A regional health service buys artificial arms by tender for its limb-fitting centres. It needs a left below-elbow arm for adults who work and wash outdoors and far from a charger. It is a body-powered hand and forearm, worked by bending the wearer's own elbow, with no battery. The hand should close round uneven things, open by itself, and turn at the wrist by the other hand. Once it has gripped, the elbow must be free to bend further. The wearer puts the arm on and adjusts it one-handed, without tools. Centres must be able to replace worn parts with hand tools.

Each arm is made to a scan. For the reference wearer, the limb tapers from 71 mm across near the elbow to 41 mm near its end, about 135 mm from the elbow's axis. That axis crosses the forearm 210 mm from the wrist line, 15° off square. The upper arm is 86 mm across. Sweat, rain and soapy water are daily conditions.

The maker is a small prosthetics workshop. It has no powder-bed printer, and one fitter assembles each arm at a bench.

| Need | Target or limit |
|---|---|
| Yearly volume | 120 |
| Load held in the closed hand | 0.6 kg |
| Grip | 5 N at each fingertip, 15 N at the thumb |
| Elbow effort for that grip | 3 N·m at most |
| Elbow effort in any case, hand blocked open | 4.5 N·m at most |
| Elbow bend that shuts an empty hand | 90° at most |
| Elbow bend available | at least 100° |
| Wrist | palm up to palm down, steps of 20° or less; holds 0.6 kg carried 50 mm off its axis |
| Wrist line to middle fingertip | 190 mm at most |
| Width across the palm | 90 mm at most |
| Mass | 600 g |
| Price to the buyer | €3,000 at most |

---

**What the grip asks of the elbow**

I work back from the fingertip. A force of 5 N, about 74 mm from the knuckle, makes 0.37 N·m there. The cord that closes a finger moves 14.2 mm in 90°, a mean lever of 9 mm. With the share of the middle joint and the opening springs, I take 50 N a finger, an estimate to be tested. Four fingers at 50 N, two return springs at about 5 N and some friction then need about 220 N. The thumb's 15 N needs about 125 N in its own cord, also an estimate.

Braided polyethylene cord suits this: it is light, does not rust and bends round small sheaves. A 1 mm cord breaks at 1000 N.

**One pull for five digits**

A rigid bar that pulls all four cords would stop at the first finger to touch, and the others would hang open. So a slider carries a balance bar with a sheave at each end, and each sheave shares one cord between two fingers. In an empty hand one pair draws 5.7 mm and the other 14.2 mm. With 37 mm between the sheaves, the bar tilts (14.2 − 5.7)/37 rad, or 13°.

The main cord runs round a third sheave on the slider's post and ends on a see-saw lever for the thumb. The slider therefore feels twice the cord's pull: 220 N needs 110 N, and I allow 130 N at the elbow for friction. The lever's arms are 8.5 and 6.5 mm, so the thumb's 125 N needs 96 N at its end of the main cord.

The post is held between the balance plates, so the finger and main cords meet there. The acetal slider only guides it on two 3 mm rods. It has 15 mm of travel, and an empty hand uses 10 mm. All this fits behind knuckles that stand 89 to 95 mm from the wrist.

**An elbow that must not lock**

Shutting the hand takes 2 × 9.95 mm at the slider and 4.7 mm at the lever, together 24.6 mm of main cord. A plain drum of 11.8 mm radius would spread that over 120° and need only 1.5 N·m. But a bottle in the hand would then stop the elbow halfway.

I wind the cord at 18 mm radius, which shuts the hand in 78°, and drive the drum through a preloaded spring. The spring's cord pulls at 9 mm radius. A full grip takes about 265 N there, so the elbow gives 265 N × 9 mm = 2.4 N·m.

The spring is 2.6 mm wire, 16 mm across, with 16 active coils and a rate of about 12 N/mm. Fitted 17 mm short, it holds 205 N. If the hand is blocked open and the elbow bends 120°, the spring gives another 18.9 mm and reaches 435 N, or 3.9 N·m. The main cord then carries 217 N, against 1000 N for straight cord. A knot can halve that, so knotted cords have to be load-tested and cycled.

The spring sits in a turned aluminium can, inside a printed case on the cuff's stay. It pushes with 205 N at all times, and a print alone would creep under that. If the print cracked with the cord off, the spring would throw the plunger at the fitter. So the can's floor and two steel pins through its mouth hold the spring. The can's wall, 0.65 mm thick, has a section of 35 mm² and bears 6 MPa, or about 9 MPa on average where the pin holes cut it. This costs about 6 g. A knurled thumb screw in its plunger takes up slack, 2.5 mm of main cord a turn.

**A wrist that turns round its cord**

A cord 10 mm off the wrist's axis, crossing a 30 mm joint, would lengthen by √(30² + 20²) − 30 = 6 mm in half a turn. That is a quarter of the closing stroke. So the cord runs through a 5 mm bore on the axis, and the hub turns round it.

The aluminium hub has an 11.84 mm spindle in an acetal bush. The cord presses the hand onto the hub and the hub towards the bush's flange, so the rear clip carries only hanging loads and the push of the click springs.

Three sprung balls click into 24 holes, 15° apart. Each spring presses with about 13 N. A 5 mm ball in a 3 mm hole turns that into 0.75 times as much sideways, so 3 × 13 × 0.75 × 19 mm gives 0.56 N·m. The load carried 50 mm off axis needs 0.3 N·m.

**Fingers that curl with one cord**

A cord run on to the fingertip would bend whichever joint is looser. Here it ends in the inner segment, and a steel link bends the middle joint 82° while the knuckle bends 90°. The cord leaves the finger over a 2 mm radius onto a printed saddle with a track of 14 mm radius.

The loaded frame of each finger is a milled aluminium core, 11 mm wide, on 3 mm stainless pins. The core's shoulders meet a fixed pin at both ends of the swing. A printed ABS shell gives it the shape of a finger, and a silicone tip gives it grip. Torsion springs open the joints. At 18.5 mm pitch, shells 17.6 mm wide pass each other with 0.9 mm between them.

The thumb stands fixed in its mound and closes 24° to meet the fingertips. A thumb that swings aside would need one more joint and a way to hold it, and the wrist already gives the hand its attitude.

**A new limb every time**

Socket and forearm follow the scan, so a fixed mould would fit one wearer. Both are printed from filament: the PETG socket with walls mostly 2.2 to 3.5 mm thick, the ABS forearm with 2.5 mm. Filament leaves pin holes rough, so holes that locate pins are drilled or reamed afterwards. Shell and socket are cut back most in the crook, where the upper arm folds in.

The price decides how the rest is divided. The scan changes mainly the large prints; the mechanism stays common. All ten knuckle cheeks are one laser-cut aluminium part, 1,200 a year. Three fingers are alike, and the thumb shares their link. Pins, hub, knob and spring can are turned. Acetal serves where pieces slide without grease: drum, bush, sheaves, slider. Screws, inserts, dowels, balls and clip are standard.

**Where the cords run**

There are five cords. The spring's cord is 1.5 mm; the main, two finger and one thumb cords are 1 mm. The main cord enters a PTFE tube, 4 mm outside and 2 mm inside, bent at 25 mm radius and backed by a rib in the forearm.

**Building and repairing it**

The fitter builds the digits first, each with its base. The finger bases are waxed, with their empty screw holes filled, and bedded in epoxy in the palm, and a plate is screwed over them; a screw clamps the thumb's base. Then come slider, wrist and cuff. The socket, cuff and wrist go onto the forearm, and the hand goes onto the hub. The cords are strung and knotted last, with the back of the hand open.

For a new finger or thumb cord, a centre removes two screws and the back cover, and loosens the screws that clamp the cord in the digits. A finger's shell is held by one screw. A broken finger base comes out with its whole finger, once cord and plate are off, because the epoxy doesn't stick to the wax.

**Check against the brief**

- Volume of 120: not shown. No piece needs tooling for one wearer, but printing and fitting hours have still to be added up.
- 0.6 kg in the closed hand: to be tested. It is 1.5 N a finger, against 5 N of grip.
- 5 N and 15 N of grip: to be tested, since friction is estimated. The spring first gives at 205 N, so on an empty hand the full 265 N comes only at about 110° of elbow bend. A thick object brings it sooner.
- Effort for a full grip: 2.4 N·m by calculation, or 2.7 N·m with the sleeve's friction as below; to be tested with the grip. In a nearly open finger the cord's lever is only about 6 mm, so a thick object takes more; how much must be calculated first.
- Greatest effort: to be tested. The spring asks 3.9 N·m at 120° with the hand blocked open. Friction of the stay on the drum's sleeve, at a coefficient of 0.2, adds 435 N × 0.2 × 6.4 mm = 0.6 N·m, which uses up the margin, so a softer relief spring has to be worked out.
- Shutting an empty hand: met, 78° of 90°.
- Elbow bend: met, 120° against 100°, even with the hand blocked.
- Uneven things: to be tested. The model tilts the bar only 15°, where one pair leads by 9.6 mm; the full 14.2 mm takes about 23°, and the room for that has still to be checked.
- Opening by itself: to be tested against the drag of cords and tube.
- Wrist: range met, 300° in 15° steps; holding (0.56 N·m calculated) and turning by the other hand to be tested.
- Length: met, about 167 mm of 190 mm.
- Width: met, 77.5 mm of 90 mm.
- Mass: missed. With PETG at 1.27 g/cm³, the pieces add up to about 667 g, 240 g of it in forearm, wrist collar, socket and hinge. Solid, the collar and the forearm's bulkhead would weigh 12 g more, so both are hollowed between the webs that hold their screws. I keep the walls until they have been load-tested; the 67 g of excess has to come off them after that. It is two fifths of forearm and socket together, so how much of it thinner walls can give has still to be worked out, and the model doesn't have them yet.
- Price: not costed. Common cheeks, alike fingers and printed shells serve it, but parts and labour must be summed against €3,000 before release.
- Repair with hand tools: missed in part. Cords, tips, shells and covers can be changed so; pressed joint pins cannot. Nor could finger bases bonded into the palm, so they are waxed before bedding, and a whole finger with its pins lifts out once the plate is off; whether the plate alone then holds it has to be tested before delivery. The wrist bush and sheaves, behind press fits, still need a way out.
- One-handed use: to be tested. The knob needs no tool, and the strap pulls back through a ring.
- Sweat, rain and soapy water: to be tested. Metals are stainless, anodised, painted, coated or brass, but no joint is sealed. Sweat can rust the zinc-coated relief spring, so a stainless one has to be sized.

Two more points stay open. There is no grip lock, so the wearer holds a grip with the elbow, and straightening the arm opens the hand; the buyer must be asked whether that will do. And the printed stay, though free of the spring's force at rest, still takes up the pull of the spring's cord during a grip, up to 435 N, so its strength and creep must be tested.

design.py (build123d, millimetres) builds the pieces and their assembly, and ends with product, the parts list, where each made piece names the folder of its shop programs. Part 1 of 3:

FILE: design.py
"""Body-powered below-elbow prosthesis, left. Bending the elbow draws a cord that closes the hand; springs open it."""
import math
from bisect import bisect
from functools import cache
from itertools import accumulate

from build123d import *


# ---------------------------------------------------------------- fits
PRESS = -0.03  # reamed hole that grips a dowel pin
LUG_PRESS = -0.02  # the same for a thin pin in plastic
RUN = 0.03  # reamed hole that turns on a dowel pin
SLIP = 0.1  # drilled hole in plastic that runs on a pin
PLAY = 0.2  # a side, between printed pieces that are pushed together
GAP = 0.4  # between printed faces that move
LEAD = 0.3  # lead-in chamfer
MILL_R = 1.6  # inside corners of milled pieces
FAR = 150  # a cut right through
PILOT = {2.2: 1.75, 2.9: 2.3}  # for tapping screws
CLEAR = {2.2: 2.5, 2.5: 2.9, 2.9: 3.2, 3: 3.4, 4: 4.5}
SINK = {3: 6.72, 4: 8.96}  # heads of ISO 10642 screws
INSERT_D, INSERT_DEPTH = {2.5: 3.5, 3: 4, 4: 5}, {2.5: 6, 3: 7.5}  # holes for heat-set inserts

# ---------------------------------------------------------------- skeleton
# Hand and arm: X toward the fingers, Y toward the index finger, Z out of the palm; origin on the wrist axis at the palm's end.
AXIS_HEIGHT, WRIST_ROLL = 42, 10
FINGER_PITCH, INDEX_Y, KNUCKLE_Z = 18.5, 29, -6.5
KNUCKLE_X = (92, 95, 92, 89)  # index, middle, ring, little
THUMB_AT, THUMB_YAW, THUMB_LEAN = (46, 24.5, 36), -5, 15  # its pad swings to the gap between index and middle finger
ELBOW_AT, CARRYING_ANGLE = (-195, -9.5, -55), 15  # on the outer side of the left arm
KNUCKLE_RANGE, THUMB_RANGE, ELBOW_RANGE, WRIST_RANGE = 90, 24, 120, (-105, 195)  # wrist: -100 palm up, -10 handshake, 80 palm down

ARM = Location(Plane((0, 0, AXIS_HEIGHT), x_dir=(0, -1, 0), z_dir=(1, 0, 0)))
HAND = ARM * Rot(WRIST_ROLL, 0, 0)
# Digits: X along the digit, Y toward its pad, Z along its pins; origin on the knuckle pin.
KNUCKLE_XY = [(x, INDEX_Y - k * FINGER_PITCH) for k, x in enumerate(KNUCKLE_X)]
KNUCKLES = [Location(Plane((x, y, KNUCKLE_Z), x_dir=(1, 0, 0), z_dir=(0, -1, 0))) for x, y in KNUCKLE_XY]
THUMB = Pos(THUMB_AT) * Rot(0, 0, THUMB_YAW) * Rot(0, THUMB_LEAN, 0) * Location(Plane.ZX)
# Wrist: Z along the arm, X out of the palm.
WRIST = Location(Plane((0, 0, 0), x_dir=(0, 0, 1), z_dir=(1, 0, 0)))
# Elbow: X toward the hand, Y toward the crook of the elbow (the thumb's side in a handshake), Z along the hinge toward the limb and the body.
ELBOW = Pos(ELBOW_AT) * Rot(0, -CARRYING_ANGLE, 0)

# ---------------------------------------------------------------- digits
LONG, SHORT, MIDDLE_Y = 34, 31, -1  # knuckle pin to middle pin
PIN, LINK_PIN, DOWEL_L, STOP_PIN_L = 3, 2, 6, 10
LOCK_TAP, LOCK_DRILL, LOCK_BORE = (2, 3.8), (1.6, 5), 3.9  # the head of an M2 screw in the middle pin locks the shell
CHEEK_T, SLOT_W, NOSE_R = 1.5, 3.5, 9
BASE_W = SLOT_W + 2 * CHEEK_T
TAIL_X, TAIL_TOP, TAIL_BACK, CHEEK_DIP = -25, 9, -6, (-5.5, 7.4)
NOTCH_X, NOTCH_Y = (-22, -12), -4  # takes the retaining plate
BASE_DOWELS, BASE_BOLT = [(-10, 2), (-22.5, 2.5)], (-15.5, -0.5)
SADDLE_R, SADDLE_WEB, SADDLE_NOSE = 8.8, 0.9, (-0.5, 5.7)
# The cord's track on the saddle: its height at the tail, the corner of its two tangents, the radius between them
TRACK = {"finger": (4.5, (-3.5, 6.6), 14), "thumb": (-3.5, (-13, 9), 18)}
BASE_CRANK, BASE_CRANK_ANGLE = 6, -15  # fixed end of the link
LUG_CRANK, LUG_ANGLE, LUG_R = 6.5, 80, 2.7
LINK_T, LINK_W, LINK_EYE, LINK_KNEE = 1.2, 3.4, 2.3, (-11, -0.9)
CORE_W, FORK_W, STRIP_W, FRAME_R, CHANNEL_W = 11, 6.8, 6.5, 4.4, 2
HEEL_R, HEEL_TOP, NOTCH_SPARE = 7, 5, 1.9  # the core's stop shoulders
BLOCK_X, BLOCK_SHORT, BLOCK_Y = 10.1, 10, (1.1, 6.2)
RELIEF_L, RELIEF_Y = 0.7, 2.5  # where the link rises to the lug
BRIDGE_L, MOUTH_D, MOUTH_X, MOUTH_Y = 3, 6.5, 8.5, (2.65, 4.15)  # seats of the springs' legs
CLAMP_X, CLAMP_D, CORD_BORE, CORD_Y = 13.4, 2.5, 1.2, 3.55
FLARE_R, KNOT_SEAT = 2, 2.4  # the bore's trumpet, which the cord bends over, and the seat of its stopper knot
CLAMP_L, CLAMP_DOG, CLAMP_KEY = 3, (1.5, 0.8), (1.3, 1.2)  # ISO 4028 M2.5 x 3
CLAMP_TAP, CLAMP_PIT = (CLAMP_D, 2.5), (2.05, BLOCK_Y[1] - CORD_Y + CORD_BORE / 2)  # diameter, depth: level with the bore's floor
COIL_WIRE, COIL_R, COIL_PITCH, COIL_TURNS, COIL_ROOM = 0.45, 3, 0.48, 6, 3.6  # 550 MPa with the finger open, 1140 shut
LEG_ANGLE, LEGS, PRELOAD, THUMB_PRELOAD = 32, (9.5, 11.2), 85, 130  # the preload lifts the digit's own weight
COIL_ANGLE = 360 * COIL_TURNS + LEG_ANGLE
COIL_H = COIL_PITCH * COIL_ANGLE / 360
BARREL_R, FRONT_R, BARREL_EDGE, FRONT_EDGE = 9.5, 7, 3.5, 2.5
SHELL_FLOOR, BACK_SLOTS, LIP_ENDS = (-7.4, -7), (9, 7.5), (-2.5, -5.8)
TONGUE_R, NECK, WAIST, BULB_R, BULB_Y, BONE_SLOT_X = 5.7, 3.5, 2.5, 3, 0.5, 11.5
# Outer bodies, row by row: x, y from, y to, z from, z to, fullness (2 an ellipse, 4 nearly square).
SHELL_ROWS = {
    "finger": [(0, -9.5, 9.5, -8.8, 8.8, 3.5), (9, -9.4, 8.2, -8.6, 8.6, 3.5), (21, -9, 6.3, -8, 8, 3.5), (LONG, -8, 6, -8.3, 8.3, 3.5)],
    "little": [(0, -9.5, 9.5, -8.8, 8.8, 3.5), (9, -9.4, 8.2, -8.6, 8.6, 3.5), (20, -9, 6.3, -8, 8, 3.5), (SHORT, -8, 6, -8.3, 8.3, 3.5)],
    "thumb": [(0, -9.5, 9.5, -12, 12, 4), (10, -12, 8, -12, 12, 4), (24, -9, 6.3, -10, 10, 3.5), (LONG, -8, 6, -10, 10, 3.5)],
}
TIP_ROWS = {
    "finger": [(12, -7, 6.5, -8, 8, 2.3), (19, -7.5, 5.5, -7.5, 7.5, 2.2), (27, -6.5, 7, -7.5, 7.5, 2.1), (35, -3.5, 8, -6.5, 6.5, 2)],
    "little": [(12, -7, 6.5, -7.5, 7.5, 2.3), (17, -7, 5.5, -7.5, 7.5, 2.2), (23, -6, 7, -7, 7, 2.1), (29, -4, 7.5, -6.5, 6.5, 2)],
    "thumb": [(13, -10, 6, -10, 10, 2.3), (20, -10.5, 5, -10, 10, 2.2), (27, -9.5, 5, -9, 9, 2.1), (36, -6.5, 6.5, -8, 8, 2)],
}
TIP_HEEL, TIP_DOME, TIP_BASE = (5.5, 4), 8, 7.6
TIP_ANGLE = {"finger": 25, "little": 25, "thumb": 45}
TIP_BASE_ANGLE = {"finger": 10, "little": 10, "thumb": 37}
STEM = {"finger": (30, 4), "little": (25, 4), "thumb": (33, 7.5)}  # length, depth behind the axis

# ---------------------------------------------------------------- palm
PALM_ROWS = [(0, -25, 25, -25, 25, 2), (8, -25, 25, -24.5, 23.5, 2), (25, -27.5, 28.5, -22.5, 17, 2.3), (45, -32.5, 35, -21, 11.5, 2.8),
             (60, -35.5, 38.5, -20, 8.5, 3.3), (72, -37, 40.5, -19.5, 7.5, 3.8), (79, -37, 40.5, -19, 5.5, 4), (84, -37, 40.5, -19, 0, 4),
             (90, -36.5, 39.5, -19, -9, 4), (103, -34, 37, -18.5, -14, 4)]
ROOM_ROWS = [(9, -22.5, 22.5, -22, 20.5, 2), (25, -25, 26, -20, 14.5, 2.3), (45, -30, 32.5, -18.5, 9, 2.8), (60, -33, 36, -17.5, 6, 3.3),
             (72, -34.5, 38, -17, 5, 3.8), (105, -34.5, 38, -16, 5, 4)]
MOUND_ROWS = [(-38, -25, 15, -15, 0, 2.3), (-28, -25, 13, -15, 5, 2.3), (-20, -22, 11, -14.5, 9, 2.3), (-13, -16.5, 10.5, -13.5, 11.5, 2.8),
              (-7, -13.5, 10.5, -12.5, 12.5, 3.5), (0, -12, 10.5, -12.5, 12.5, 3.5)]
MOUND_BLEND, MOUND_LIPS = 9, (-2, -6.2)
SEAT_R, SEAT_W, SEAT_EDGE, SEAT_OPEN = 10, 18.8, 4.5, (-5.8, 26)  # the hollow that each finger turns in
COVER_Z = -2
LOBE_R, LOBE_REACH, FLANK_R = 12.5, 6, 8
DOME_L, DOME_R, DOME_BACK, DOME_Z = 18, 9, 5, -11.5
PANEL_X, PANEL_Y, PANEL_Z, PANEL_CORNERS, PANEL_SWEEP = (8, 54.5), (-31.5, 6.5), 3, (4, 7), 20
BAR_X, BAR_W, BAR_Z, BAR_SEAT = 27, 14, (5, 7.5), 5.5
PANEL_SCREWS, PANEL_BOSS_D, PANEL_BOSS_TOPS, PANEL_PILOT_TOP = [(30.5, -12.5), (23.5, -12.5)], 5.5, (12.8, 14.6), 12.6
BAR_FOOT = [(-20.5, 7.5), (-23.5, 2.6), (-25.8, 2.6), (-25.8, 0.5), (-22, 0.5), (-18, 5)]
LEDGE_X, LEDGE_Z, CEILING = 49, 0.6, (16, 13.5, 3.5)  # solid under the panel's front and under the thumb
KNUCKLE_WALL = 57
KNUCKLE_BLOCK = [(55, -7), (60, -9), (60, -31), (75, -33), (78, -33), (78, -19), (84, -19), (84, 32), (81, 32), (81, 36), (75, 36), (60, 33.5), (60, 9), (55, 7)]
BLOCK_Z = KNUCKLE_Z + NOTCH_Y
FAIRLEAD, FAIRLEAD_R, FAIRLEAD_Z, THUMB_WAY = 2.6, 35, (-4.5, 1.2), 4.5  # the cords' ways to the digits
RETAINER_T, RETAINER_SCREW_L, RETAINER_OVERHANG = 3, 13, 7
COVER_SCREW, COVER_SEAT, HEAD_BORE = (62.5, 1.25), 1.5, 4.9
COVER_BOSS_D, COVER_BOSS_ROOT = 7.5, -18.6
THUMB_SCREW_SEAT, THUMB_SCREW_L, THUMB_SCREW_BORE = BASE_W / 2, 13, 6  # its head clamps the thumb's base in the slot
RING_R, RING_L, SHOULDER_D = 22, 12, 33  # wrist ring under the cover, and its shoulder on the hub

# ---------------------------------------------------------------- linkage in the palm
# The main cord runs round a sheave on the post and ends on the thumb's lever, so thumb and fingers share one pull.
TRAVEL, POST_X, POST_D, POST_HEAD = 15, 44, 4, (7.5, 1)  # the fingers meet their own stops before the slider meets the hub
SLIDER_X, SLIDER_W, SLIDER_Z, SLIDER_TAIL_W, SLIDER_CORNER = (-9, 5), 21, (-15.5, -7), 5, 2.1
ROD_D, ROD_L, ROD_X, ROD_Y, ROD_Z = 3, 50, 4, 7, -11.5
ROD_BOSS_Z = (-15, -7.5)
BALANCE_T, BALANCE_Z, BALANCE_W, BALANCE_ARM, BALANCE_RANGE = 1.5, SLIDER_Z[1] + SLIP, 8, (2, FINGER_PITCH), 15
CHEEK_R, KEEPER_AT, KEEPER_R = 6, 6.8, 2.3  # the plates cover each sheave, and a pin shuts its groove
AXLE_D, AXLE_L, AXLE_END = 5, 3.5, 3
SHEAVE_D, SHEAVE_ROOT, SHEAVE_W, COVE_D = 11, 9, 3.3, 3
SHAFT_PLAY, SHAFT_PRESS = 0.08, 0.03
LEVER_AT, LEVER_TILT, LEVER_SWING = (15.5, 12.5, 1), 28, 32
LEVER_D, LEVER_NECK, LEVER_ARMS, LEVER_END = 7, 4.5, (-8.5, 6.5), 2.5  # arms: main cord, thumb cord
LEVER_PIN_L, CLEVIS_R, CLEVIS_ROOT = 16, 4.5, 6
RETURN_SPRING = dict(wire=0.45, outer=4.4, active_coils=18, free_length=31)
CORD_D, SPRING_CORD_D = 1, 1.5
# An empty hand shuts with index and middle finger on the thumb and the other two on their stops: knuckle angles, and how far each pair draws its sheave
SHUT, PAIR_DRAWS = (43, 44.5, KNUCKLE_RANGE, KNUCKLE_RANGE), (5.7, 14.2)

# ---------------------------------------------------------------- wrist
COLLAR_L, COLLAR_R, COLLAR_RIM, RIBS, GROOVE_R, GROOVE_DEPTH = 23, (27, 25), 1.5, 24, 1.1, 0.9
SPIGOT_D, SPIGOT_L, RECESS_D = 44, 3, 45
HUB_D, HUB_L, SPINDLE_D, SPINDLE_L, HUB_BORE, HUB_MOUTH_R, HUB_ROD_DEPTH = 38, 8, 12, 30, 5, 4, 5
HUB_SCREW_ANGLES, HUB_SCREW_SEAT, HUB_TAP, HUB_DRILL = (24, -36, 180), 20.6, (2.5, 7.2), (2.05, 8.6)
KEY_W, KEY_R, KEY_ANGLES = 4, 18, (90, 270)
INDEX_D, INDEX_T, INDEX_R, INDEX_HOLE, CLICKS = 44, 1.5, 19, 3, 24
BOLT_R, ACCESS_D, BOLT_SEAT = 13.5, 6, -20
STOP_ANGLE, HUB_DOWEL, STOP_DEPTH = 65, 3, 6.5
BUSH_D, BUSH_FLANGE, THRUST_T = 15, 19, 1
SPINDLE_PLAY = 0.16  # half of it is lost when the bush is pressed in
BALL_D, BALL_ANGLE = 5, 60
DETENT_SPRING = dict(wire=0.7, outer=4.8, active_coils=7, free_length=13, fitted_length=10)
HUB_CLIP = (9, 1.1, 1.3)  # DIN 6799: groove diameter, clip thickness, groove width
POCKET_R, POCKET_WEB = (12, 20), 10  # hollows in collar and bulkhead, and the webs left round their screws

# ---------------------------------------------------------------- forearm and socket
# Round sections: x, centre y, centre z, radius.
FOREARM_RINGS = [(-210, -12.5, 2.5, 43.5), (-165, -12.5, 3, 42), (-120, -10, 2.5, 37.5), (-70, -5, 1.5, 31.5), (-COLLAR_L, 0, 0, COLLAR_R[0])]
SOCKET_RINGS = [(-205, -12, -1, 36.5), (-165, -12.5, 3, 38.6), (-145, -11.7, 4.5, 35), (-120, -10.5, 7, 29.5), (-95, -10, 10, 22.5)]
LIMB_RINGS = [(-205, -12, -1, 34), (-165, -12, 3, 35.6), (-145, -11.5, 4.5, 32.5), (-120, -10.5, 7, 27.3), (-95, -10, 10, 20.3)]
FOREARM_WALL, SOCKET_DOME, LIMB_DOME, SOCKET_RIM, RIM_EDGE = 2.5, 22, 19.5, 3, 0.8
BULKHEAD_X, CLIP_ROOM = -36, (20, 31)
TRIM, TRIM_R = [(-169, -60), (-199, -11), (-108, 38)], 15
WINDOW, WINDOW_FLARE = [(-48, -5), (-48, 4.5), (-169, 9.5), (-179, 18), (-179, -12), (-169, -3.5)], 12
WINDOW_Y, WINDOW_CORNER = -20, 2
SOCKET_SCREW_SPOTS = [(1, 25), (1, -25), (2, 150)]  # ring of the forearm, angle
SPOT_D, SPOT_DEPTH, SOCKET_FLAT, NUT_FLAT, SOCKET_INSERT_L = 10.5, 0.7, 3.8, 5.7, 4
CUP_D, CUP_T, CUP_EDGE = 10, 2, 1
NUT_D = 5
SOCKET_NUT = dict(bore=3, barrel=NUT_D + SHAFT_PRESS, length=4, flange=10, thickness=1, edge=0.6)  # knurled, and sunk under the socket's bore
TUBE_D, TUBE_BORE, TUBE_BEND = 4, 2, 25
CORD_SLANT, CORD_DIVE, TUBE_RUN = 8, 6, (80, 108)  # the main cord's way from the drum, and the tube's straight along it
TUBE_WAY = [(-43, 0, 0), (-CLIP_ROOM[1], 0, 0)]
FAIRING_D, FAIRING_X = 8, 75  # a blister over the tube's mouth
# The rib that holds the tube's bends against the cord's pull
RIB_SIDE = [(-100, -45), (-100, -24), (-88, -19.5), (-44, 4.2), (BULKHEAD_X, 4.2), (BULKHEAD_X, -45)]
RIB_PLAN = [(-100, -18.5), (-43, -4.2), (BULKHEAD_X, -4.2), (BULKHEAD_X, 4.2), (-43, 4.2), (-100, -9.5)]

# ---------------------------------------------------------------- elbow hinge and cuff
HINGE_R, HINGE_PIN_D, HINGE_HEAD, HINGE_SPIGOT = 10.5, 10, (14, 1.5), (6, 1.3)
HINGE_TAP, HINGE_DRILL = (4, 10), (3.3, 12)
PLATE_T, PAD_X, PAD_ROOT, PAD_CORNER, BRACKET_SCREWS = 4, (19, 45), 18, 7, [(24.5, 0), (38.5, 0)]
BRACKET_T, BRACKET_NOSE, BRACKET_SEAT, BRACKET_BORE, BRACKET_EDGE = 7.2, 13, -3, 8, 1.5
STAY_Z, STAY_W, STAY_HEEL, STAY_EDGE = (-7.7, -0.1), 20, (18, 0.5), 1.5
# The spring's cord turns the drum at the small radius, and the drum winds in the main cord at the large one
DRUM_R, SPOOL_R, DRUM_SLEEVE, DRUM_FLANGE = 18, 9, 13, (25, 3)
DRUM_KNOT, SPOOL_KNOT = (12.5, 5, 120), (9.3, 4, 60)  # seats of the two stopper knots: radius, diameter, angle
CORD_HOLE = 2
GRIP_ANGLE = round(math.degrees((sum(PAIR_DRAWS) - math.radians(LEVER_SWING) * LEVER_ARMS[0]) / DRUM_R))  # 78: the elbow's bend that shuts the hand
# The relief spring holds 205 N and gives beyond that, to 435 N if the elbow is bent fully with the hand held open
RELIEF_SPRING = dict(wire=2.6, outer=16, active_coils=16, free_length=92, fitted_length=75)
CASE_D, CASE_BORE, CASE_NOSE, CASE_FLOOR, CASE_EDGE = 21, 16.5, 20, 24, 4
CAN_D, CAN_FLOOR = 17.8, 1.5  # the metal can that lines the case and holds the spring's force
CASE_MOUTH, CASE_PIN_L, CASE_PIN_AT = (24, 9), 18, 7.3  # two dowels in the case's mouth hold the preload
PLUNGER_L, PLUNGER_NOSE, BRAKE_GROOVE = 7, (10.5, 6), (10.5, 2, 2)  # the groove's O-ring drags on the knob's thread
KNOB_D, KNOB_L, KNOB_EDGE, KNOB_THREAD, KNOB_PITCH, KNOB_RELIEF, KNOB_CUP, KNOB_BORE = 12, 14, 1, (8, 19), 1.25, (6, 2), 6, 3
KNOB_OUT = 2
BAND_X, BAND_W, BAND_START, BAND_SIDE = -86, 30, (-6.5, -3), 15
BAND_BENDS = [(33, 75, 4), (76, 51, 0)]  # over the strap: radius, angle, flat after it
STRAP_T, STRAP_W, BAND_T, PAD_T, PAD_W = 1.5, 25, 4, 4, 30
PAD_DEPTHS = STRAP_T + BAND_T, STRAP_T + BAND_T + PAD_T
STRAP_BENDS, STRAP_LAP = [(4, 52, 34), (44.5, 153, 2)], 75  # round an upper arm of 86 mm, and the lap's angle
LOOP_WIRE, LOOP_L, LOOP_X, STRAP_HEM = 2.5, 10, -14, (12, 193)  # the ring that the strap is pulled back through, and the hem that holds it
HEAD_T, HEAD_W, HEAD_WRAP, HEAD_EDGE, BAND_SCREW_ANGLES = 11, 24, 24, 4, (1, 16)


# ================================================================ shared geometry
def polar(radius, angle):
    return Vector(radius, 0).rotate(Axis.Z, angle)


def section(x, y0, y1, z0, z1, n):
    """A superellipse across X, in two halves."""
    y, z, half, edges = (y0 + y1) / 2, (z0 + z1) / 2, (y1 - y0) / 2, []
    turns = [k * math.pi / 200 for k in range(201)]
    reach = [(abs(math.cos(t)) ** n + abs(math.sin(t)) ** n) ** (-1 / n) for t in turns]
    for high in (z1 - z, z0 - z):
        fine = [Vector(x, y + half * r * math.cos(t), z + high * r * math.sin(t)) for t, r in zip(turns, reach)]
        run = [0, *accumulate((b - a).length for a, b in zip(fine, fine[1:]))]
        spots = [(bisect(run, s := run[-1] * k / 12) - 1, s) for k in range(1, 12)]
        points = [fine[0], *(fine[i] + (fine[i + 1] - fine[i]) * ((s - run[i]) / (run[i + 1] - run[i])) for i, s in spots), fine[-1]]
        ways = [Vector(0, 0, math.copysign(run[-1] / 12, way * high)) for way in (1, -1)]
        edges.append(Edge.make_spline(points, ways, parameters=list(range(13)), scale=False))
    return Wire(edges)


def rounded(row, depth, edge):
    """Rows that close an end over depth: round in Y, and drawn in by edge on each side in Z."""
    x, y0, y1, z0, z1, n = row
    y, half = (y0 + y1) / 2, (y1 - y0) / 2
    rows = [(x + depth * math.sqrt(1 - f * f), y - half * f, y + half * f, z0 + edge * (1 - f), z1 - edge * (1 - f), n)
            for f in (0.98, 0.93, 0.85, 0.75, 0.6, 0.45, 0.3, 0.15)]
    return rows if depth > 0 else rows[::-1]


def even(rows, count):
    """Rows at even steps, on curves through the given ones that never overshoot them."""
    steps = [math.hypot(b[0] - a[0], max(abs(v - u) for u, v in zip(a[1:5], b[1:5]))) for a, b in zip(rows, rows[1:])]
    rates = [[(v - u) / h for u, v in zip(a, b)] for a, b, h in zip(rows, rows[1:], steps)]
    slopes = [rates[0], *([2 * p * q / (p + q) if p * q > 0 else 0 for p, q in zip(a, b)] for a, b in zip(rates, rates[1:])), rates[-1]]
    out = []
    for i in range(count):
        s, k = i * sum(steps) / (count - 1), 0
        while k < len(steps) - 1 and s > steps[k]:
            s, k = s - steps[k], k + 1
        t, h = s / steps[k], steps[k]
        out.append([(1 + 2 * t) * (1 - t) ** 2 * a + t * (1 - t) ** 2 * h * p + t * t * (3 - 2 * t) * b + t * t * (t - 1) * h * q
                    for a, b, p, q in zip(rows[k], rows[k + 1], slopes[k], slopes[k + 1])])
    return out


def body(rows, start=None, end=None, count=24):
    """A smooth loft along X. start and end are (depth, edge) of a rounded end."""
    rows = [*(rounded(rows[0], -start[0], start[1]) if start else []), *rows, *(rounded(rows[-1], *end) if end else [])]
    return Solid.make_loft([section(*row) for row in even(rows, count)])


def ring_rows(rings, wall=0):
    return [(x, y - r + wall, y + r - wall, z - r + wall, z + r - wall, 2) for x, y, z, r in rings]


def block(x, y, z):
    """A box between the limits x, y and z."""
    return Solid.make_box(*(abs(b - a) for a, b in (x, y, z)), Plane((min(x), min(y), min(z))))


def rod(d, start, end, at=(0, 0), plane=Plane.XY):
    """A cylinder along the plane's normal."""
    return plane.location * Pos(*tuple(at)[:2], min(start, end)) * Solid.make_cylinder(d / 2, abs(end - start))


def both(width):
    return -width / 2, width / 2


def outline(points):
    """A flat face through the points."""
    face = Face(Wire.make_polygon([Vector(p) for p in points]))
    return face if face.normal_at().Z > 0 else -face


def patch(x, y):
    return outline([(x[0], y[0]), (x[1], y[0]), (x[1], y[1]), (x[0], y[1])])


def turned(profile):
    """A piece turned about Z from (diameter, z) corners."""
    with BuildPart() as piece:
        with BuildSketch(Plane.XZ):
            add(outline([(d / 2, z) for d, z in profile]))
        revolve(axis=Axis.Z)
    return piece.part


def trumpet(bore, radius):
    """What a corner-rounding cutter takes from the mouth of a bore that runs down from z = 0."""
    with BuildPart() as cutter:
        with BuildSketch(Plane.XZ):
            add(patch((0, bore / 2 + radius), (-radius, radius)))
            with Locations((bore / 2 + radius, -radius)):
                Circle(radius, mode=Mode.SUBTRACT)
        revolve(axis=Axis.Z)
    return cutter.part


def sleeve(outside, bore, length):
    return turned([(bore, 0), (outside, 0), (outside, length), (bore, length)])


# ================================================================ digits
BASE_PIVOT = polar(BASE_CRANK, BASE_CRANK_ANGLE)
LUG = polar(LUG_CRANK, LUG_ANGLE)
LEG_ROOT = polar(COIL_R, LEG_ANGLE - 90)
LEG_SEAT = -COIL_R - COIL_WIRE / 2


def middle_joint(length):
    return Vector(length, MIDDLE_Y)


def clamp_screws(length):
    return CLAMP_X, length - CLAMP_X


def make_knuckle_cheek():
    with BuildPart() as cheek:
        with BuildSketch():
            Circle(NOSE_R)
            add(outline([(0, 0), CHEEK_DIP, (NOTCH_X[1], TAIL_TOP), (TAIL_X, TAIL_TOP), (TAIL_X, TAIL_BACK), (0, TAIL_BACK)]))
            add(patch(NOTCH_X, (-FAR, NOTCH_Y)), mode=Mode.SUBTRACT)
            Circle((PIN + RUN) / 2, mode=Mode.SUBTRACT)
            with Locations(BASE_PIVOT, *BASE_DOWELS):
                Circle((LINK_PIN + PRESS) / 2, mode=Mode.SUBTRACT)
            with Locations(BASE_BOLT):
                Circle(CLEAR[2.9] / 2, mode=Mode.SUBTRACT)
        extrude(amount=CHEEK_T)
    return cheek.part


def track(kind):
    """The face that the cord lies on, from the tail to the nose."""
    end, corner, radius = TRACK[kind]
    with BuildLine(mode=Mode.PRIVATE) as line:
        FilletPolyline((TAIL_X, end), corner, SADDLE_NOSE, radius=radius)
    return line.wire()


def saddle(kind, web_side):
    """Spaces the cheeks, carries the cord over the knuckle and anchors the spring."""
    way = track(kind)
    with BuildSketch() as room:  # for link, cord and spring leg
        with BuildLine():
            add(way)
            Polyline(way @ 1, (0, COIL_R), (0, -SEAT_R), (SEAT_R, -SEAT_R), (SEAT_R, SEAT_R), (TAIL_X, SEAT_R), way @ 0)
        make_face()
    with BuildPart() as piece:
        with BuildSketch():
            add(patch((TAIL_X, 0), (NOTCH_Y, TAIL_TOP)))
            add(patch((NOTCH_X[1], 0), (TAIL_BACK, 0)))
            add(room.sketch, mode=Mode.SUBTRACT)
            Circle(SADDLE_R)
            Circle(COIL_ROOM, mode=Mode.SUBTRACT)
            add(patch((-LEGS[0] - GAP, 0), (LEG_SEAT, LEG_SEAT + COIL_WIRE + GAP)), mode=Mode.SUBTRACT)
            with Locations(BASE_PIVOT, *BASE_DOWELS):
                Circle((LINK_PIN + PLAY) / 2, mode=Mode.SUBTRACT)
            with Locations(BASE_BOLT):
                Circle(CLEAR[2.9] / 2, mode=Mode.SUBTRACT)
        extrude(amount=SLOT_W / 2, both=True)
        with BuildSketch(Plane.XY.offset(web_side * (SLOT_W / 2 - SADDLE_WEB))):
            add(room.sketch)
        extrude(amount=-web_side * SLOT_W, mode=Mode.SUBTRACT)
    return piece.part


def make_cord_saddle():
    return saddle("finger", -1)


def make_thumb_saddle():
    return saddle("thumb", 1)


@cache
def make_joint_spring():
    """Torsion spring round a joint pin; it winds up as the joint bends."""
    with BuildPart() as spring:
        add(sleeve(2 * COIL_R + COIL_WIRE, 2 * COIL_R - COIL_WIRE, COIL_H + COIL_WIRE).moved(Pos(0, 0, -(COIL_H + COIL_WIRE) / 2)))
        for root, way, length in ((Vector(0, -COIL_R, -COIL_H / 2), (-1, 0, 0), LEGS[0]), (LEG_ROOT + (0, 0, COIL_H / 2), polar(1, LEG_ANGLE), LEGS[1])):
            with BuildSketch(Plane(root, z_dir=way)):
                Circle(COIL_WIRE / 2 * 0.98)
            extrude(amount=length)
    return spring.part


def make_thumb_spring():
    with BuildPart() as spring:
        add(make_joint_spring().mirror(Plane.XY))
    return spring.part


def link(length):
    """Runs from the base, just ahead of the knuckle pin, to the lug on the pad side of the middle pin."""
    ends = BASE_PIVOT, middle_joint(length) + LUG
    knee = Vector(length + LINK_KNEE[0], LINK_KNEE[1])
    with BuildPart() as bar:
        with BuildSketch():
            for end in ends:
                SlotCenterPoint((knee + end) / 2, end, LINK_W)
            with Locations(*ends):
                Circle(LINK_EYE)
                Circle((LINK_PIN + RUN) / 2, mode=Mode.SUBTRACT)
        extrude(amount=LINK_T)
    return bar.part


def make_link():
    return link(LONG)


def make_little_link():
    return link(SHORT)


def core_side(length, grow=0):
    """Side view of the core's two frames."""
    with BuildSketch() as side:
        Circle(HEEL_R + grow)
        add(patch(both(FAR), (HEEL_TOP + grow, FAR)), mode=Mode.SUBTRACT)
        add(outline([(0, 0), (0, HEEL_TOP + grow), (HEEL_R, HEEL_TOP + grow), (CLAMP_X, MIDDLE_Y + FRAME_R + grow), (CLAMP_X, 0)]))
        SlotCenterPoint((length / 2, MIDDLE_Y), middle_joint(length), 2 * (FRAME_R + grow))
    return side.sketch


def core_frame(length, swing):
    """A frame with its notch, whose two sides meet the anchor pin."""
    with BuildSketch() as notch:
        add(patch((-LINK_PIN / 2, FAR), (-FAR, LINK_PIN / 2)), rotation=BASE_CRANK_ANGLE)
        add(patch((-LINK_PIN / 2, polar(BASE_CRANK, swing).Y + NOTCH_SPARE), both(FAR)), rotation=BASE_CRANK_ANGLE + 90 - swing, mode=Mode.INTERSECT)
        Circle(FRAME_R, mode=Mode.SUBTRACT)
        fillet(notch.vertices().sort_by_distance((0, 0))[:3], MILL_R)
    with BuildSketch() as frame:
        add(core_side(length))
        add(notch.sketch, mode=Mode.SUBTRACT)
    return frame.sketch


def fork(x, floor=-FAR):
    """The room between a core's frames, milled from the pad side."""
    with BuildPart() as room:
        add(block(x, (floor, FAR), both(FORK_W)))
        fillet(room.edges().filter_by(Axis.Y), MILL_R)
    return room.part


def core(length, swing):
    """The inner segment's frame: a fork at each end, and a block that bears the cord's knot; two screws press the cord flat on the bore's floor."""
    end = length - BLOCK_SHORT
    with BuildPart() as frame:
        extrude(core_frame(length, swing), amount=CORE_W / 2, both=True)
        add(block((BLOCK_X, end), BLOCK_Y, both(STRIP_W)))
        add(fork((-FAR, BLOCK_X)), mode=Mode.SUBTRACT)
        add(fork((end, FAR), MIDDLE_Y + LEG_SEAT), mode=Mode.SUBTRACT)  # leaves a bridge for the middle spring's leg
        add(fork((end + BRIDGE_L, FAR)), mode=Mode.SUBTRACT)
        for start, roof in ((0, BLOCK_Y[0]), (end - RELIEF_L, RELIEF_Y)):  # the link's channel
            with BuildSketch(Plane.XZ.offset(-roof)):
                SlotCenterPoint(((start + end) / 2, 0), (end, 0), CHANNEL_W)
            extrude(amount=FAR, mode=Mode.SUBTRACT)
        add(rod(MOUTH_D, *MOUTH_Y, (0, MOUTH_X), Plane.ZX), mode=Mode.SUBTRACT)
        with Locations(Pos(end, CORD_Y) * Rot(0, 90, 0)):
            CounterSinkHole(CORD_BORE / 2, KNOT_SEAT / 2, end, counter_sink_angle=90)
        add(Pos(BLOCK_X, CORD_Y) * Rot(0, -90, 0) * trumpet(CORD_BORE, FLARE_R), mode=Mode.SUBTRACT)
        for x in clamp_screws(length):
            for d, depth in (CLAMP_TAP, CLAMP_PIT):
                add(rod(d, BLOCK_Y[1] - depth, FAR, (0, x), Plane.ZX), mode=Mode.SUBTRACT)
        with Locations((0, 0), middle_joint(length)):
            Hole((PIN + PRESS) / 2)
    return frame.part


def make_core():
    return core(LONG, KNUCKLE_RANGE)


def make_little_core():
    return core(SHORT, KNUCKLE_RANGE)


def make_thumb_core():
    """Its short notch halts the thumb where the fingertips come to meet it."""
    return core(LONG, THUMB_RANGE)


def shell(kind, pin_side):
    """The inner segment's skin. It slides on from the front over the pinned joints, and a screw's head locks it."""
    length = SHELL_ROWS[kind][-1][0]
    rear, front = BACK_SLOTS[0], length - BACK_SLOTS[1]
    with BuildPart() as skin:
        add(body(SHELL_ROWS[kind], (BARREL_R, BARREL_EDGE), (FRONT_R, FRONT_EDGE)))
        with BuildSketch():
            add(core_side(length, PLAY))
            add(patch((-FAR, 0), (-HEEL_R - PLAY, HEEL_TOP + PLAY)))
            for end, side in zip(LIP_ENDS, (-FAR, FAR)):  # the lips over the core end blunt, on the back and on the pad side
                add(patch((-FAR, end), (0, side)))
        extrude(amount=CORE_W / 2 + PLAY, both=True, mode=Mode.SUBTRACT)
        with BuildSketch():  # open along the pad side, and slotted on the back at both joints
            add(outline([(-FAR, FAR), (-FAR, -FAR), (rear, -FAR), (rear, SHELL_FLOOR[0]), (length / 2, SHELL_FLOOR[0]),
                         (front, SHELL_FLOOR[1]), (front, -FAR), (FAR, -FAR), (FAR, FAR)]))
        extrude(amount=STRIP_W / 2 + PLAY, both=True, mode=Mode.SUBTRACT)
        add(rod(LOCK_BORE, 0, pin_side * FAR, middle_joint(length)), mode=Mode.SUBTRACT)
    return skin.part


def make_finger_shell():
    return shell("finger", -1)


def make_little_shell():
    return shell("little", -1)


def make_thumb_shell():
    return shell("thumb", 1)


def bone_side(kind):
    """Tongue, lug, and a stem whose bulb keeps the soft tip on."""
    length, back = STEM[kind]
    with BuildSketch() as side:
        Circle(TONGUE_R)
        SlotCenterPoint(LUG / 2, LUG, 2 * LUG_R)
        with Locations(Rot(0, 0, TIP_ANGLE[kind])):
            add(outline([(0, -FRAME_R), (TONGUE_R, -back), (BONE_SLOT_X, -back), (length - BULB_R, BULB_Y - WAIST), (length, BULB_Y - WAIST),
                         (length, BULB_Y + WAIST), (length - 3 * BULB_R, BULB_Y + WAIST), (0, NECK)]))
            with Locations((length, BULB_Y)):
                Circle(BULB_R)
    return side.sketch


def bone(kind):
    with BuildSketch() as slot:  # its floor bears the spring's leg
        add(patch(both(FAR), (LEG_SEAT, FAR)), rotation=LEG_ANGLE)
        add(patch((BONE_SLOT_X, FAR), both(2 * FAR)), mode=Mode.SUBTRACT)
        add(patch((-FAR, 0), both(FAR)))
        Circle(COIL_ROOM)
    with BuildPart() as piece:
        extrude(bone_side(kind), amount=BASE_W / 2, both=True)
        chamfer(piece.faces().filter_by(Axis.Z).edges(), LEAD)
        extrude(slot.sketch, amount=SLOT_W / 2, both=True, mode=Mode.SUBTRACT)
        Hole((PIN + SLIP) / 2)
        with Locations(LUG):
            Hole((LINK_PIN + LUG_PRESS) / 2)
    return piece.part


def make_finger_bone():
    return bone("finger")


def make_little_bone():
    return bone("little")


def make_thumb_bone():
    return bone("thumb")


def tip_skin(kind):
    """X along the bone's stem."""
    rows, slant = TIP_ROWS[kind], TIP_BASE_ANGLE[kind] - TIP_ANGLE[kind]
    with BuildPart() as skin:
        add(body(rows, TIP_HEEL, (TIP_DOME, rows[-1][4])))
        split(bisect_by=Plane(polar(TIP_BASE, slant), z_dir=polar(1, slant)))
    return skin.part


def tip(kind):
    with BuildPart() as soft:
        add(tip_skin(kind))
        extrude(bone_side(kind).rotate(Axis.Z, -TIP_ANGLE[kind]), amount=BASE_W / 2, both=True, mode=Mode.SUBTRACT)
    return soft.part


def make_finger_tip():
    return tip("finger")


def make_little_tip():
    return tip("little")


def make_thumb_tip():
    return tip("thumb")


# ================================================================ palm
RETAINER_SCREWS = [Vector(a) + (Vector(b) - a) * (along / FINGER_PITCH) + (sum(NOTCH_X) / 2, 0) for a, b, along in
                   zip(KNUCKLE_XY, KNUCKLE_XY[1:], (RETAINER_OVERHANG, FINGER_PITCH / 2, FINGER_PITCH - RETAINER_OVERHANG))]
HUB_SCREWS = [Plane(polar(HUB_SCREW_SEAT, a) + (0, 0, HUB_L / 2), z_dir=polar(1, a)) for a in HUB_SCREW_ANGLES]
SHEAVE_Z = BALANCE_Z + BALANCE_T + AXLE_L / 2
# Lever: Y toward its thumb end at half stroke, Z along its pin.
LEVER = Pos(LEVER_AT) * Rot(LEVER_TILT, 0, 0)
CLEVIS_X = HUB_L - LEVER_AT[0], CLEVIS_R
THUMB_CORD = (LEVER * Pos(0, LEVER_ARMS[1])).position, (THUMB * Pos(TAIL_X, TRACK["thumb"][0] + CORD_D)).position


@cache
def palm_skin():
    with BuildPart() as skin:
        add(body(PALM_ROWS))
        add(THUMB * body(MOUND_ROWS, count=10))
        fillet(skin.edges(Select.NEW), MOUND_BLEND)
    return skin.part


@cache
def finger_seats():
    """The room that the four fingers swing in."""
    with BuildPart() as seat:
        with BuildSketch():
            RectangleRounded(6 * SEAT_R, 6 * SEAT_R, SEAT_R)
        extrude(amount=SEAT_W / 2, both=True)
        fillet(seat.faces().filter_by(Axis.Z).edges(), SEAT_EDGE)
    with BuildPart() as seats:
        with Locations(*KNUCKLES):
            add(seat.part.moved(Pos(2 * SEAT_R, 2 * SEAT_R)))
            add(block((SEAT_OPEN[0], 4 * SEAT_R), (SEAT_OPEN[0], 4 * SEAT_R), both(SEAT_OPEN[1])))
    return seats.part


@cache
def palm_wall():
    """The palm side of the hand, hollow, before the panel is parted from it."""
    with BuildPart() as room:
        add(body(ROOM_ROWS))
        add(block((KNUCKLE_WALL, FAR), both(FAR), both(FAR)), mode=Mode.SUBTRACT)
        add(block((LEDGE_X, FAR), both(FAR), (LEDGE_Z, FAR)), mode=Mode.SUBTRACT)
        add(block(*((v, FAR) for v in CEILING)), mode=Mode.SUBTRACT)
        add(LEVER * block(CLEVIS_X, (0, FAR), both(LEVER_PIN_L)), mode=Mode.SUBTRACT)
    with BuildPart() as wall:
        add(palm_skin())
        split(bisect_by=Plane.XY.offset(COVER_Z))
        add(room.part, mode=Mode.SUBTRACT)
    return wall.part


def panel_room(grow):
    rear, front = PANEL_X[0] - grow, PANEL_X[1] + grow
    with BuildPart() as room:
        with BuildSketch() as plan:
            add(patch((rear, front), (-FAR if grow else PANEL_Y[0], PANEL_Y[1] + grow)))
            for x, radius in zip((rear, front), PANEL_CORNERS):
                fillet(plan.vertices().sort_by_distance((x, PANEL_Y[1]))[0], radius + grow)
        extrude(amount=FAR)
        with BuildSketch(Plane.XZ) as side:
            add(patch((rear - PLAY, FAR), (PANEL_Z, FAR)))
            fillet(side.vertices().sort_by_distance((0, 0))[0], PANEL_SWEEP)
        extrude(amount=FAR, both=True, mode=Mode.INTERSECT)
    return room.part


def wrist_screw_holes():
    with BuildPart() as holes:
        with Locations(*(WRIST * seat.location for seat in HUB_SCREWS)):
            add(rod(CLEAR[2.5], -KEY_W, 0))
            add(rod(HEAD_BORE, 0, HUB_L))
    return holes.part


def make_palm():
    slot = both(BASE_W + 2 * PLAY)
    with BuildPart() as knuckle_block:
        with BuildSketch(Plane.XY.offset(BLOCK_Z)):
            add(outline(KNUCKLE_BLOCK))
        extrude(amount=COVER_Z - BLOCK_Z)
    with BuildSketch() as fairlead:  # flared toward the sheaves, so that no cord meets a cheek's edge
        add(patch((-FAR, 1), both(FAIRLEAD_R)))
        with GridLocations(0, 2 * FAIRLEAD_R + FAIRLEAD, 1, 2):
            Circle(FAIRLEAD_R, mode=Mode.SUBTRACT)
        add(patch((KNUCKLE_WALL - 1 - max(KNUCKLE_X) - TAIL_X, 1), both(FAR)), mode=Mode.INTERSECT)
    with BuildPart() as palm:
        add(palm_wall())
        add(rod(2 * RING_R, 0, RING_L, plane=Plane.YZ))
        add(panel_room(PLAY), mode=Mode.SUBTRACT)
        add(knuckle_block.part)
        add(block((POST_X + SLIDER_X[1], KNUCKLE_WALL), both(SLIDER_W), ROD_BOSS_Z))
        with BuildSketch(Plane.YZ.offset(BAR_X)):  # bar that carries the panel
            add(outline([(CEILING[1] + 1, BAR_Z[0]), (CEILING[1] + 1, BAR_Z[1]), *BAR_FOOT]))
        extrude(amount=BAR_W / 2, both=True)
        with BuildSketch(Plane(WRIST)):  # the hub's seat, with two keys
            Circle(HUB_D / 2 + PLAY / 2)
            add(keyways(KEY_W - PLAY), mode=Mode.SUBTRACT)
        extrude(amount=HUB_L, mode=Mode.SUBTRACT)
        add(rod(SHOULDER_D, 0, RING_L, plane=Plane.YZ), mode=Mode.SUBTRACT)
        with BuildSketch(Plane(LEVER)):  # clevis of the thumb's lever
            Circle(CLEVIS_R)
            add(outline([(0, -CLEVIS_R), (CLEVIS_R, 0), (CLEVIS_R, CLEVIS_ROOT), (CLEVIS_X[0], CLEVIS_ROOT), (CLEVIS_X[0], -CLEVIS_R)]))
        extrude(amount=LEVER_PIN_L / 2, both=True)
        with Locations(LEVER):
            add(block(both(2 * CLEVIS_X[0]), (LEVER_ARMS[0], LEVER_ARMS[1] + LEVER_END + 1), both(LEVER_D + 2 * PLAY)), mode=Mode.SUBTRACT)
            add(rod(PIN + PRESS, *both(LEVER_PIN_L)), mode=Mode.SUBTRACT)
        add(block((-1, HUB_L + PLAY), both(HUB_L + 2 * PLAY), (-FAR, COVER_Z)), mode=Mode.SUBTRACT)
        add(wrist_screw_holes(), mode=Mode.SUBTRACT)
        # fingers
        add(finger_seats(), mode=Mode.SUBTRACT)
        with Locations(*KNUCKLES):
            add(block((TAIL_X, 0), (-FAR, TAIL_TOP), slot), mode=Mode.SUBTRACT)
            add(block((NOTCH_X[1] - 1, 0), (0, FAR), slot), mode=Mode.SUBTRACT)
        with BuildSketch(Plane.XY.offset(FAIRLEAD_Z[0])):
            with Locations(*((x + TAIL_X, y) for x, y in KNUCKLE_XY)):
                add(fairlead.sketch)
        extrude(amount=FAIRLEAD_Z[1] - FAIRLEAD_Z[0], mode=Mode.SUBTRACT)
        # thumb
        with BuildSketch(Plane(THUMB)):
            Circle(SEAT_R)
            add(patch((MOUND_LIPS[0], SEAT_R), (-2 * SEAT_R, 0)))
            add(patch((MOUND_LIPS[1], SEAT_R), (0, 2 * SEAT_R)))
        extrude(amount=SEAT_OPEN[1] / 2, both=True, mode=Mode.SUBTRACT)
        with Locations(THUMB):
            add(block((TAIL_X, 0), (TAIL_BACK - PLAY, TAIL_TOP + PLAY), slot), mode=Mode.SUBTRACT)
            add(rod(PILOT[2.9], THUMB_SCREW_SEAT - THUMB_SCREW_L - 1, 0, BASE_BOLT), mode=Mode.SUBTRACT)
            add(rod(THUMB_SCREW_BORE, 0, 2 * THUMB_SCREW_L, BASE_BOLT), mode=Mode.SUBTRACT)
        run = THUMB_CORD[1] - THUMB_CORD[0]
        add(rod(THUMB_WAY, 0, run.length + THUMB_WAY, plane=Plane(THUMB_CORD[0], z_dir=run)), mode=Mode.SUBTRACT)
        # holes for rods and screws
        for y in (-ROD_Y, ROD_Y):
            add(rod(ROD_D + PRESS, POST_X, ROD_X + ROD_L, (y, ROD_Z), Plane.YZ), mode=Mode.SUBTRACT)
        for at in RETAINER_SCREWS:
            add(rod(PILOT[2.9], BLOCK_Z, BLOCK_Z + RETAINER_SCREW_L - RETAINER_T + 1, at), mode=Mode.SUBTRACT)
        for at in PANEL_SCREWS:
            add(rod(CLEAR[2.2], *BAR_Z, at), mode=Mode.SUBTRACT)
            add(rod(HEAD_BORE, BAR_Z[0], BAR_SEAT, at), mode=Mode.SUBTRACT)
        add(rod(CLEAR[2.5], BLOCK_Z, COVER_SEAT, COVER_SCREW), mode=Mode.SUBTRACT)
        add(rod(HEAD_BORE, COVER_SEAT, FAR, COVER_SCREW), mode=Mode.SUBTRACT)
    return palm.part


def make_palm_panel():
    with BuildPart() as panel:
        add(palm_wall())
        add(panel_room(0), mode=Mode.INTERSECT)
        for at, top in zip(PANEL_SCREWS, PANEL_BOSS_TOPS):
            add(rod(PANEL_BOSS_D, BAR_Z[1], top, at))
            add(rod(PILOT[2.2], BAR_Z[1], PANEL_PILOT_TOP, at), mode=Mode.SUBTRACT)
        add(rod(HUB_D + PLAY, 0, RING_L, plane=Plane.YZ), mode=Mode.SUBTRACT)
    return panel.part


def make_back_cover():
    """Held by the third wrist screw and by the screw in the palm."""
    with BuildPart() as dome:
        with BuildSketch():
            Ellipse(DOME_L, DOME_R)
            split(bisect_by=Plane.XZ)
        revolve(axis=Axis.X)
    with BuildPart() as cover:
        add(palm_skin())
        with Locations(*((x - DOME_BACK, y, DOME_Z) for x, y in KNUCKLE_XY)):
            add(dome.part, rotation=(-90, 0, 0))
        with BuildSketch(Plane.XY.offset(COVER_Z - PLAY)):  # a lobe over each knuckle
            add(patch((-1, min(KNUCKLE_X) - LOBE_REACH), both(FAR)))
            for x, y in KNUCKLE_XY:
                SlotCenterPoint((KNUCKLE_WALL, y), (x + LOBE_REACH - LOBE_R, y), 2 * LOBE_R)
        extrude(amount=-FAR, mode=Mode.INTERSECT)
        add(body(ROOM_ROWS), mode=Mode.SUBTRACT)
        add(finger_seats(), mode=Mode.SUBTRACT)
        with BuildSketch(Plane(KNUCKLES[0]), Plane(KNUCKLES[-1])):  # the flanks end blunt round the outer knuckles
            with Locations((FLANK_R, FLANK_R)):
                RectangleRounded(4 * FLANK_R, 4 * FLANK_R, FLANK_R)
        extrude(amount=SEAT_OPEN[1] / 2, both=True, mode=Mode.SUBTRACT)
        add(rod(2 * (RING_R + PLAY), -1, RING_L + GAP, plane=Plane.YZ), mode=Mode.SUBTRACT)
        add(block((0, HUB_L), both(HUB_L), (-RING_R - 1, -HUB_D / 2)))  # bears on the hub, through a notch in the wrist ring
        add(wrist_screw_holes(), mode=Mode.SUBTRACT)
        add(rod(COVER_BOSS_D, COVER_BOSS_ROOT, BLOCK_Z, COVER_SCREW))
        add(rod(INSERT_D[2.5], BLOCK_Z - INSERT_DEPTH[2.5], BLOCK_Z, COVER_SCREW), mode=Mode.SUBTRACT)
    return cover.part


def make_retaining_plate():
    """Lies in the notches of the four knuckle bases and holds them against the roofs of their slots, in which they are bedded in epoxy."""
    stations = [(x, y + side * (BASE_W / 2 + 1)) for x, y in KNUCKLE_XY for side in (1, -1)]
    with BuildPart() as plate:
        with BuildSketch() as flat:
            add(outline([(x + NOTCH_X[0] + PLAY, y) for x, y in stations] + [(x + NOTCH_X[1] - PLAY, y) for x, y in stations[::-1]]))
            fillet(flat.vertices(), 1)
            with Locations(*RETAINER_SCREWS):
                Circle(CLEAR[2.9] / 2, mode=Mode.SUBTRACT)
        extrude(amount=RETAINER_T)
    return plate.part


# ================================================================ linkage in the palm
SLIDER_TAIL = HUB_L + TRAVEL - POST_X  # meets the hub before the return springs are solid
RETURN_FITTED = POST_X + SLIDER_X[0] - HUB_L
SHEAVES = [(BALANCE_ARM[0], side * BALANCE_ARM[1]) for side in (1, -1)]
KEEPERS = [*((x - KEEPER_AT, y) for x, y in SHEAVES), (KEEPER_AT, 0)]
POST_NECK = BALANCE_Z + 2 * BALANCE_T + AXLE_L + SLIP
POST = [(POST_D - 2 * LEAD, SLIDER_Z[0]), (POST_D, SLIDER_Z[0] + LEAD), (POST_D, SLIDER_Z[1]), (AXLE_D - SHAFT_PLAY, SLIDER_Z[1]),
        (AXLE_D - SHAFT_PLAY, POST_NECK), (POST_HEAD[0], POST_NECK), (POST_HEAD[0], POST_NECK + POST_HEAD[1])]
LEVER_ENDS = LEVER_ARMS[0] - LEVER_END, LEVER_ARMS[1] + LEVER_END


def make_slider():
    with BuildPart() as slider:
        with BuildSketch(Plane.XY.offset(SLIDER_Z[0])) as plan:
            add(patch(SLIDER_X, both(SLIDER_W)))
            add(patch((SLIDER_TAIL, 0), both(SLIDER_TAIL_W)))
            fillet(plan.vertices(), SLIDER_CORNER)
        extrude(amount=SLIDER_Z[1] - SLIDER_Z[0])
        Hole((POST_D + PRESS) / 2)
        for y in (-ROD_Y, ROD_Y):
            add(rod(ROD_D + SLIP, *both(FAR), (y, ROD_Z), Plane.YZ), mode=Mode.SUBTRACT)
    return slider.part


def make_post():
    """Axle of the draw sheave, in double shear between the balance plates; the slider only guides it."""
    return turned([(0, POST[0][1]), *POST, (0, POST[-1][1])])

def make_balance_plate():
    with BuildPart() as plate:
        with BuildSketch():
            for end in SHEAVES:
                SlotCenterPoint(Vector(end) / 2, end, BALANCE_W)
            for centre, keeper in zip((*SHEAVES, (0, 0)), KEEPERS):
                SlotCenterPoint((Vector(centre) + keeper) / 2, keeper, 2 * KEEPER_R)
                with Locations(centre):
                    Circle(CHEEK_R)
            Circle(AXLE_D / 2, mode=Mode.SUBTRACT)
            with Locations(*SHEAVES):
                Circle(AXLE_END / 2, mode=Mode.SUBTRACT)
            with Locations(*KEEPERS):
                Circle((LINK_PIN + LUG_PRESS) / 2, mode=Mode.SUBTRACT)
        extrude(amount=BALANCE_T)
    return plate.part


def make_sheave_axle():
    end, top = AXLE_END + SHAFT_PRESS, AXLE_L / 2 + BALANCE_T
    half = [(0, top), (end - 2 * LEAD, top), (end, top - LEAD), (end, AXLE_L / 2), (AXLE_D - SHAFT_PLAY, AXLE_L / 2)]
    return turned(half + [(d, -z) for d, z in half[::-1]])


def cove(root, z):
    """A round groove for a cord."""
    return Solid.make_torus((root + COVE_D) / 2, COVE_D / 2, Plane.XY.offset(z))


def make_balance_sheave():
    with BuildPart() as sheave:
        Cylinder(SHEAVE_D / 2, SHEAVE_W)
        Hole(AXLE_D / 2)
        add(cove(SHEAVE_ROOT, 0), mode=Mode.SUBTRACT)
    return sheave.part


def make_thumb_lever():
    """A see-saw along Z. The eyes of the main cord and of the thumb's cord lie in its two necks."""
    with BuildPart() as lever:
        add(rod(LEVER_D, *LEVER_ENDS))
        chamfer(lever.edges().filter_by(GeomType.CIRCLE), LEAD)
        for arm in LEVER_ARMS:
            add(cove(LEVER_NECK, arm), mode=Mode.SUBTRACT)
        add(rod(PIN + RUN, *both(FAR), plane=Plane.ZX), mode=Mode.SUBTRACT)
    return lever.part


def flanged_bush(bore, barrel, length, flange, thickness, edge=LEAD):
    """The barrel stands on z = 0, with the flange under it."""
    return turned([(bore, length), (barrel - 2 * LEAD, length), (barrel, length - LEAD), (barrel, 0), (flange, 0),
                   (flange, edge - thickness), (flange - 2 * edge, -thickness), (bore, -thickness)])


def coil_spring(sizes, length):
    return sleeve(sizes["outer"], sizes["outer"] - 2 * sizes["wire"], length)


def make_return_spring():
    return coil_spring(RETURN_SPRING, RETURN_FITTED)


# ================================================================ wrist
COLLAR_BACK = -COLLAR_L - SPIGOT_L
RECESS_Z = -INDEX_T - THRUST_T
CLIP_Z = COLLAR_BACK - THRUST_T - HUB_CLIP[1] - PLAY
BALL_Z = -INDEX_T - math.sqrt(BALL_D ** 2 - INDEX_HOLE ** 2) / 2
DETENT_TOP = BALL_Z - math.sqrt(BALL_D ** 2 - (DETENT_SPRING["outer"] - 2 * DETENT_SPRING["wire"]) ** 2) / 2
DETENT_FLOOR = DETENT_TOP - DETENT_SPRING["fitted_length"]
BOLTS = [polar(BOLT_R, 120 * k) for k in range(3)]
BALLS = [polar(INDEX_R, BALL_ANGLE + 120 * k) for k in range(3)]
HUB_DOWELS = [polar(BOLT_R, side * STOP_ANGLE) for side in (1, -1)]  # the first is longer, and ends the turn
WRIST_BUSH = dict(bore=SPINDLE_D, barrel=BUSH_D + SHAFT_PLAY, length=RECESS_Z - COLLAR_BACK - GAP, flange=BUSH_FLANGE, thickness=THRUST_T)
HUB_RODS = [(ROD_Z, y) for y in (-ROD_Y, ROD_Y)]


def keyways(width):
    with BuildSketch() as ways:
        for angle in KEY_ANGLES:
            SlotCenterPoint(polar(KEY_R + KEY_W, angle), polar(KEY_R, angle), width)
    return ways.sketch


def hub_blank():
    spindle, groove_top = SPINDLE_D - SPINDLE_PLAY, CLIP_Z + HUB_CLIP[2]
    return turned([(HUB_BORE, -SPINDLE_L), (spindle - 2 * LEAD, -SPINDLE_L), (spindle, LEAD - SPINDLE_L), (spindle, CLIP_Z), (HUB_CLIP[0], CLIP_Z),
                   (HUB_CLIP[0], groove_top), (spindle, groove_top), (spindle, 0), (HUB_D, 0), (HUB_D, HUB_L - 2 * LEAD), (HUB_D - 4 * LEAD, HUB_L),
                   (HUB_BORE, HUB_L)])


def make_wrist_hub():
    with BuildPart() as hub:
        add(hub_blank())
        add(Pos(0, 0, HUB_L) * trumpet(HUB_BORE, HUB_MOUTH_R), mode=Mode.SUBTRACT)
        extrude(keyways(KEY_W), amount=HUB_L, mode=Mode.SUBTRACT)
        with Locations(*BOLTS):  # a key reaches the collar's screws through these
            Hole(ACCESS_D / 2)
        for at in HUB_DOWELS:
            add(rod(HUB_DOWEL + PRESS, 0, HUB_L, at), mode=Mode.SUBTRACT)
        for at in HUB_RODS:
            add(rod(ROD_D + SLIP, HUB_L - HUB_ROD_DEPTH, HUB_L, at), mode=Mode.SUBTRACT)
        rim = HUB_D / 2 - HUB_SCREW_SEAT
        for seat in HUB_SCREWS:
            for d, depth in (HUB_TAP, HUB_DRILL):
                add(rod(d, rim - depth, 0, plane=seat), mode=Mode.SUBTRACT)
    return hub.part


def make_index_plate():
    with BuildPart() as plate:
        with BuildSketch():
            Circle(INDEX_D / 2)
            Circle(SPINDLE_D / 2 + GAP, mode=Mode.SUBTRACT)
            with PolarLocations(INDEX_R, CLICKS):
                Circle(INDEX_HOLE / 2, mode=Mode.SUBTRACT)
            with Locations(*BOLTS):
                Circle(ACCESS_D / 2, mode=Mode.SUBTRACT)
            with Locations(*HUB_DOWELS):
                Circle((HUB_DOWEL + SLIP) / 2, mode=Mode.SUBTRACT)
        extrude(amount=INDEX_T)
    return plate.part


def make_wrist_bush():
    return flanged_bush(**WRIST_BUSH)


def make_thrust_washer():
    return sleeve(BUSH_FLANGE, SPINDLE_D + PLAY, THRUST_T)


def make_detent_spring():
    return coil_spring(DETENT_SPRING, DETENT_SPRING["fitted_length"])


def pockets(*bosses):
    """Hollows where collar and bulkhead meet, between webs that hold the screws."""
    with BuildSketch() as rooms:
        Circle(POCKET_R[1])
        Circle(POCKET_R[0], mode=Mode.SUBTRACT)
        for at in BOLTS:
            SlotCenterPoint(at * 1.25, at, POCKET_WEB, mode=Mode.SUBTRACT)
        for at in bosses:
            with Locations(at):
                Circle(POCKET_WEB / 2, mode=Mode.SUBTRACT)
    return rooms.sketch
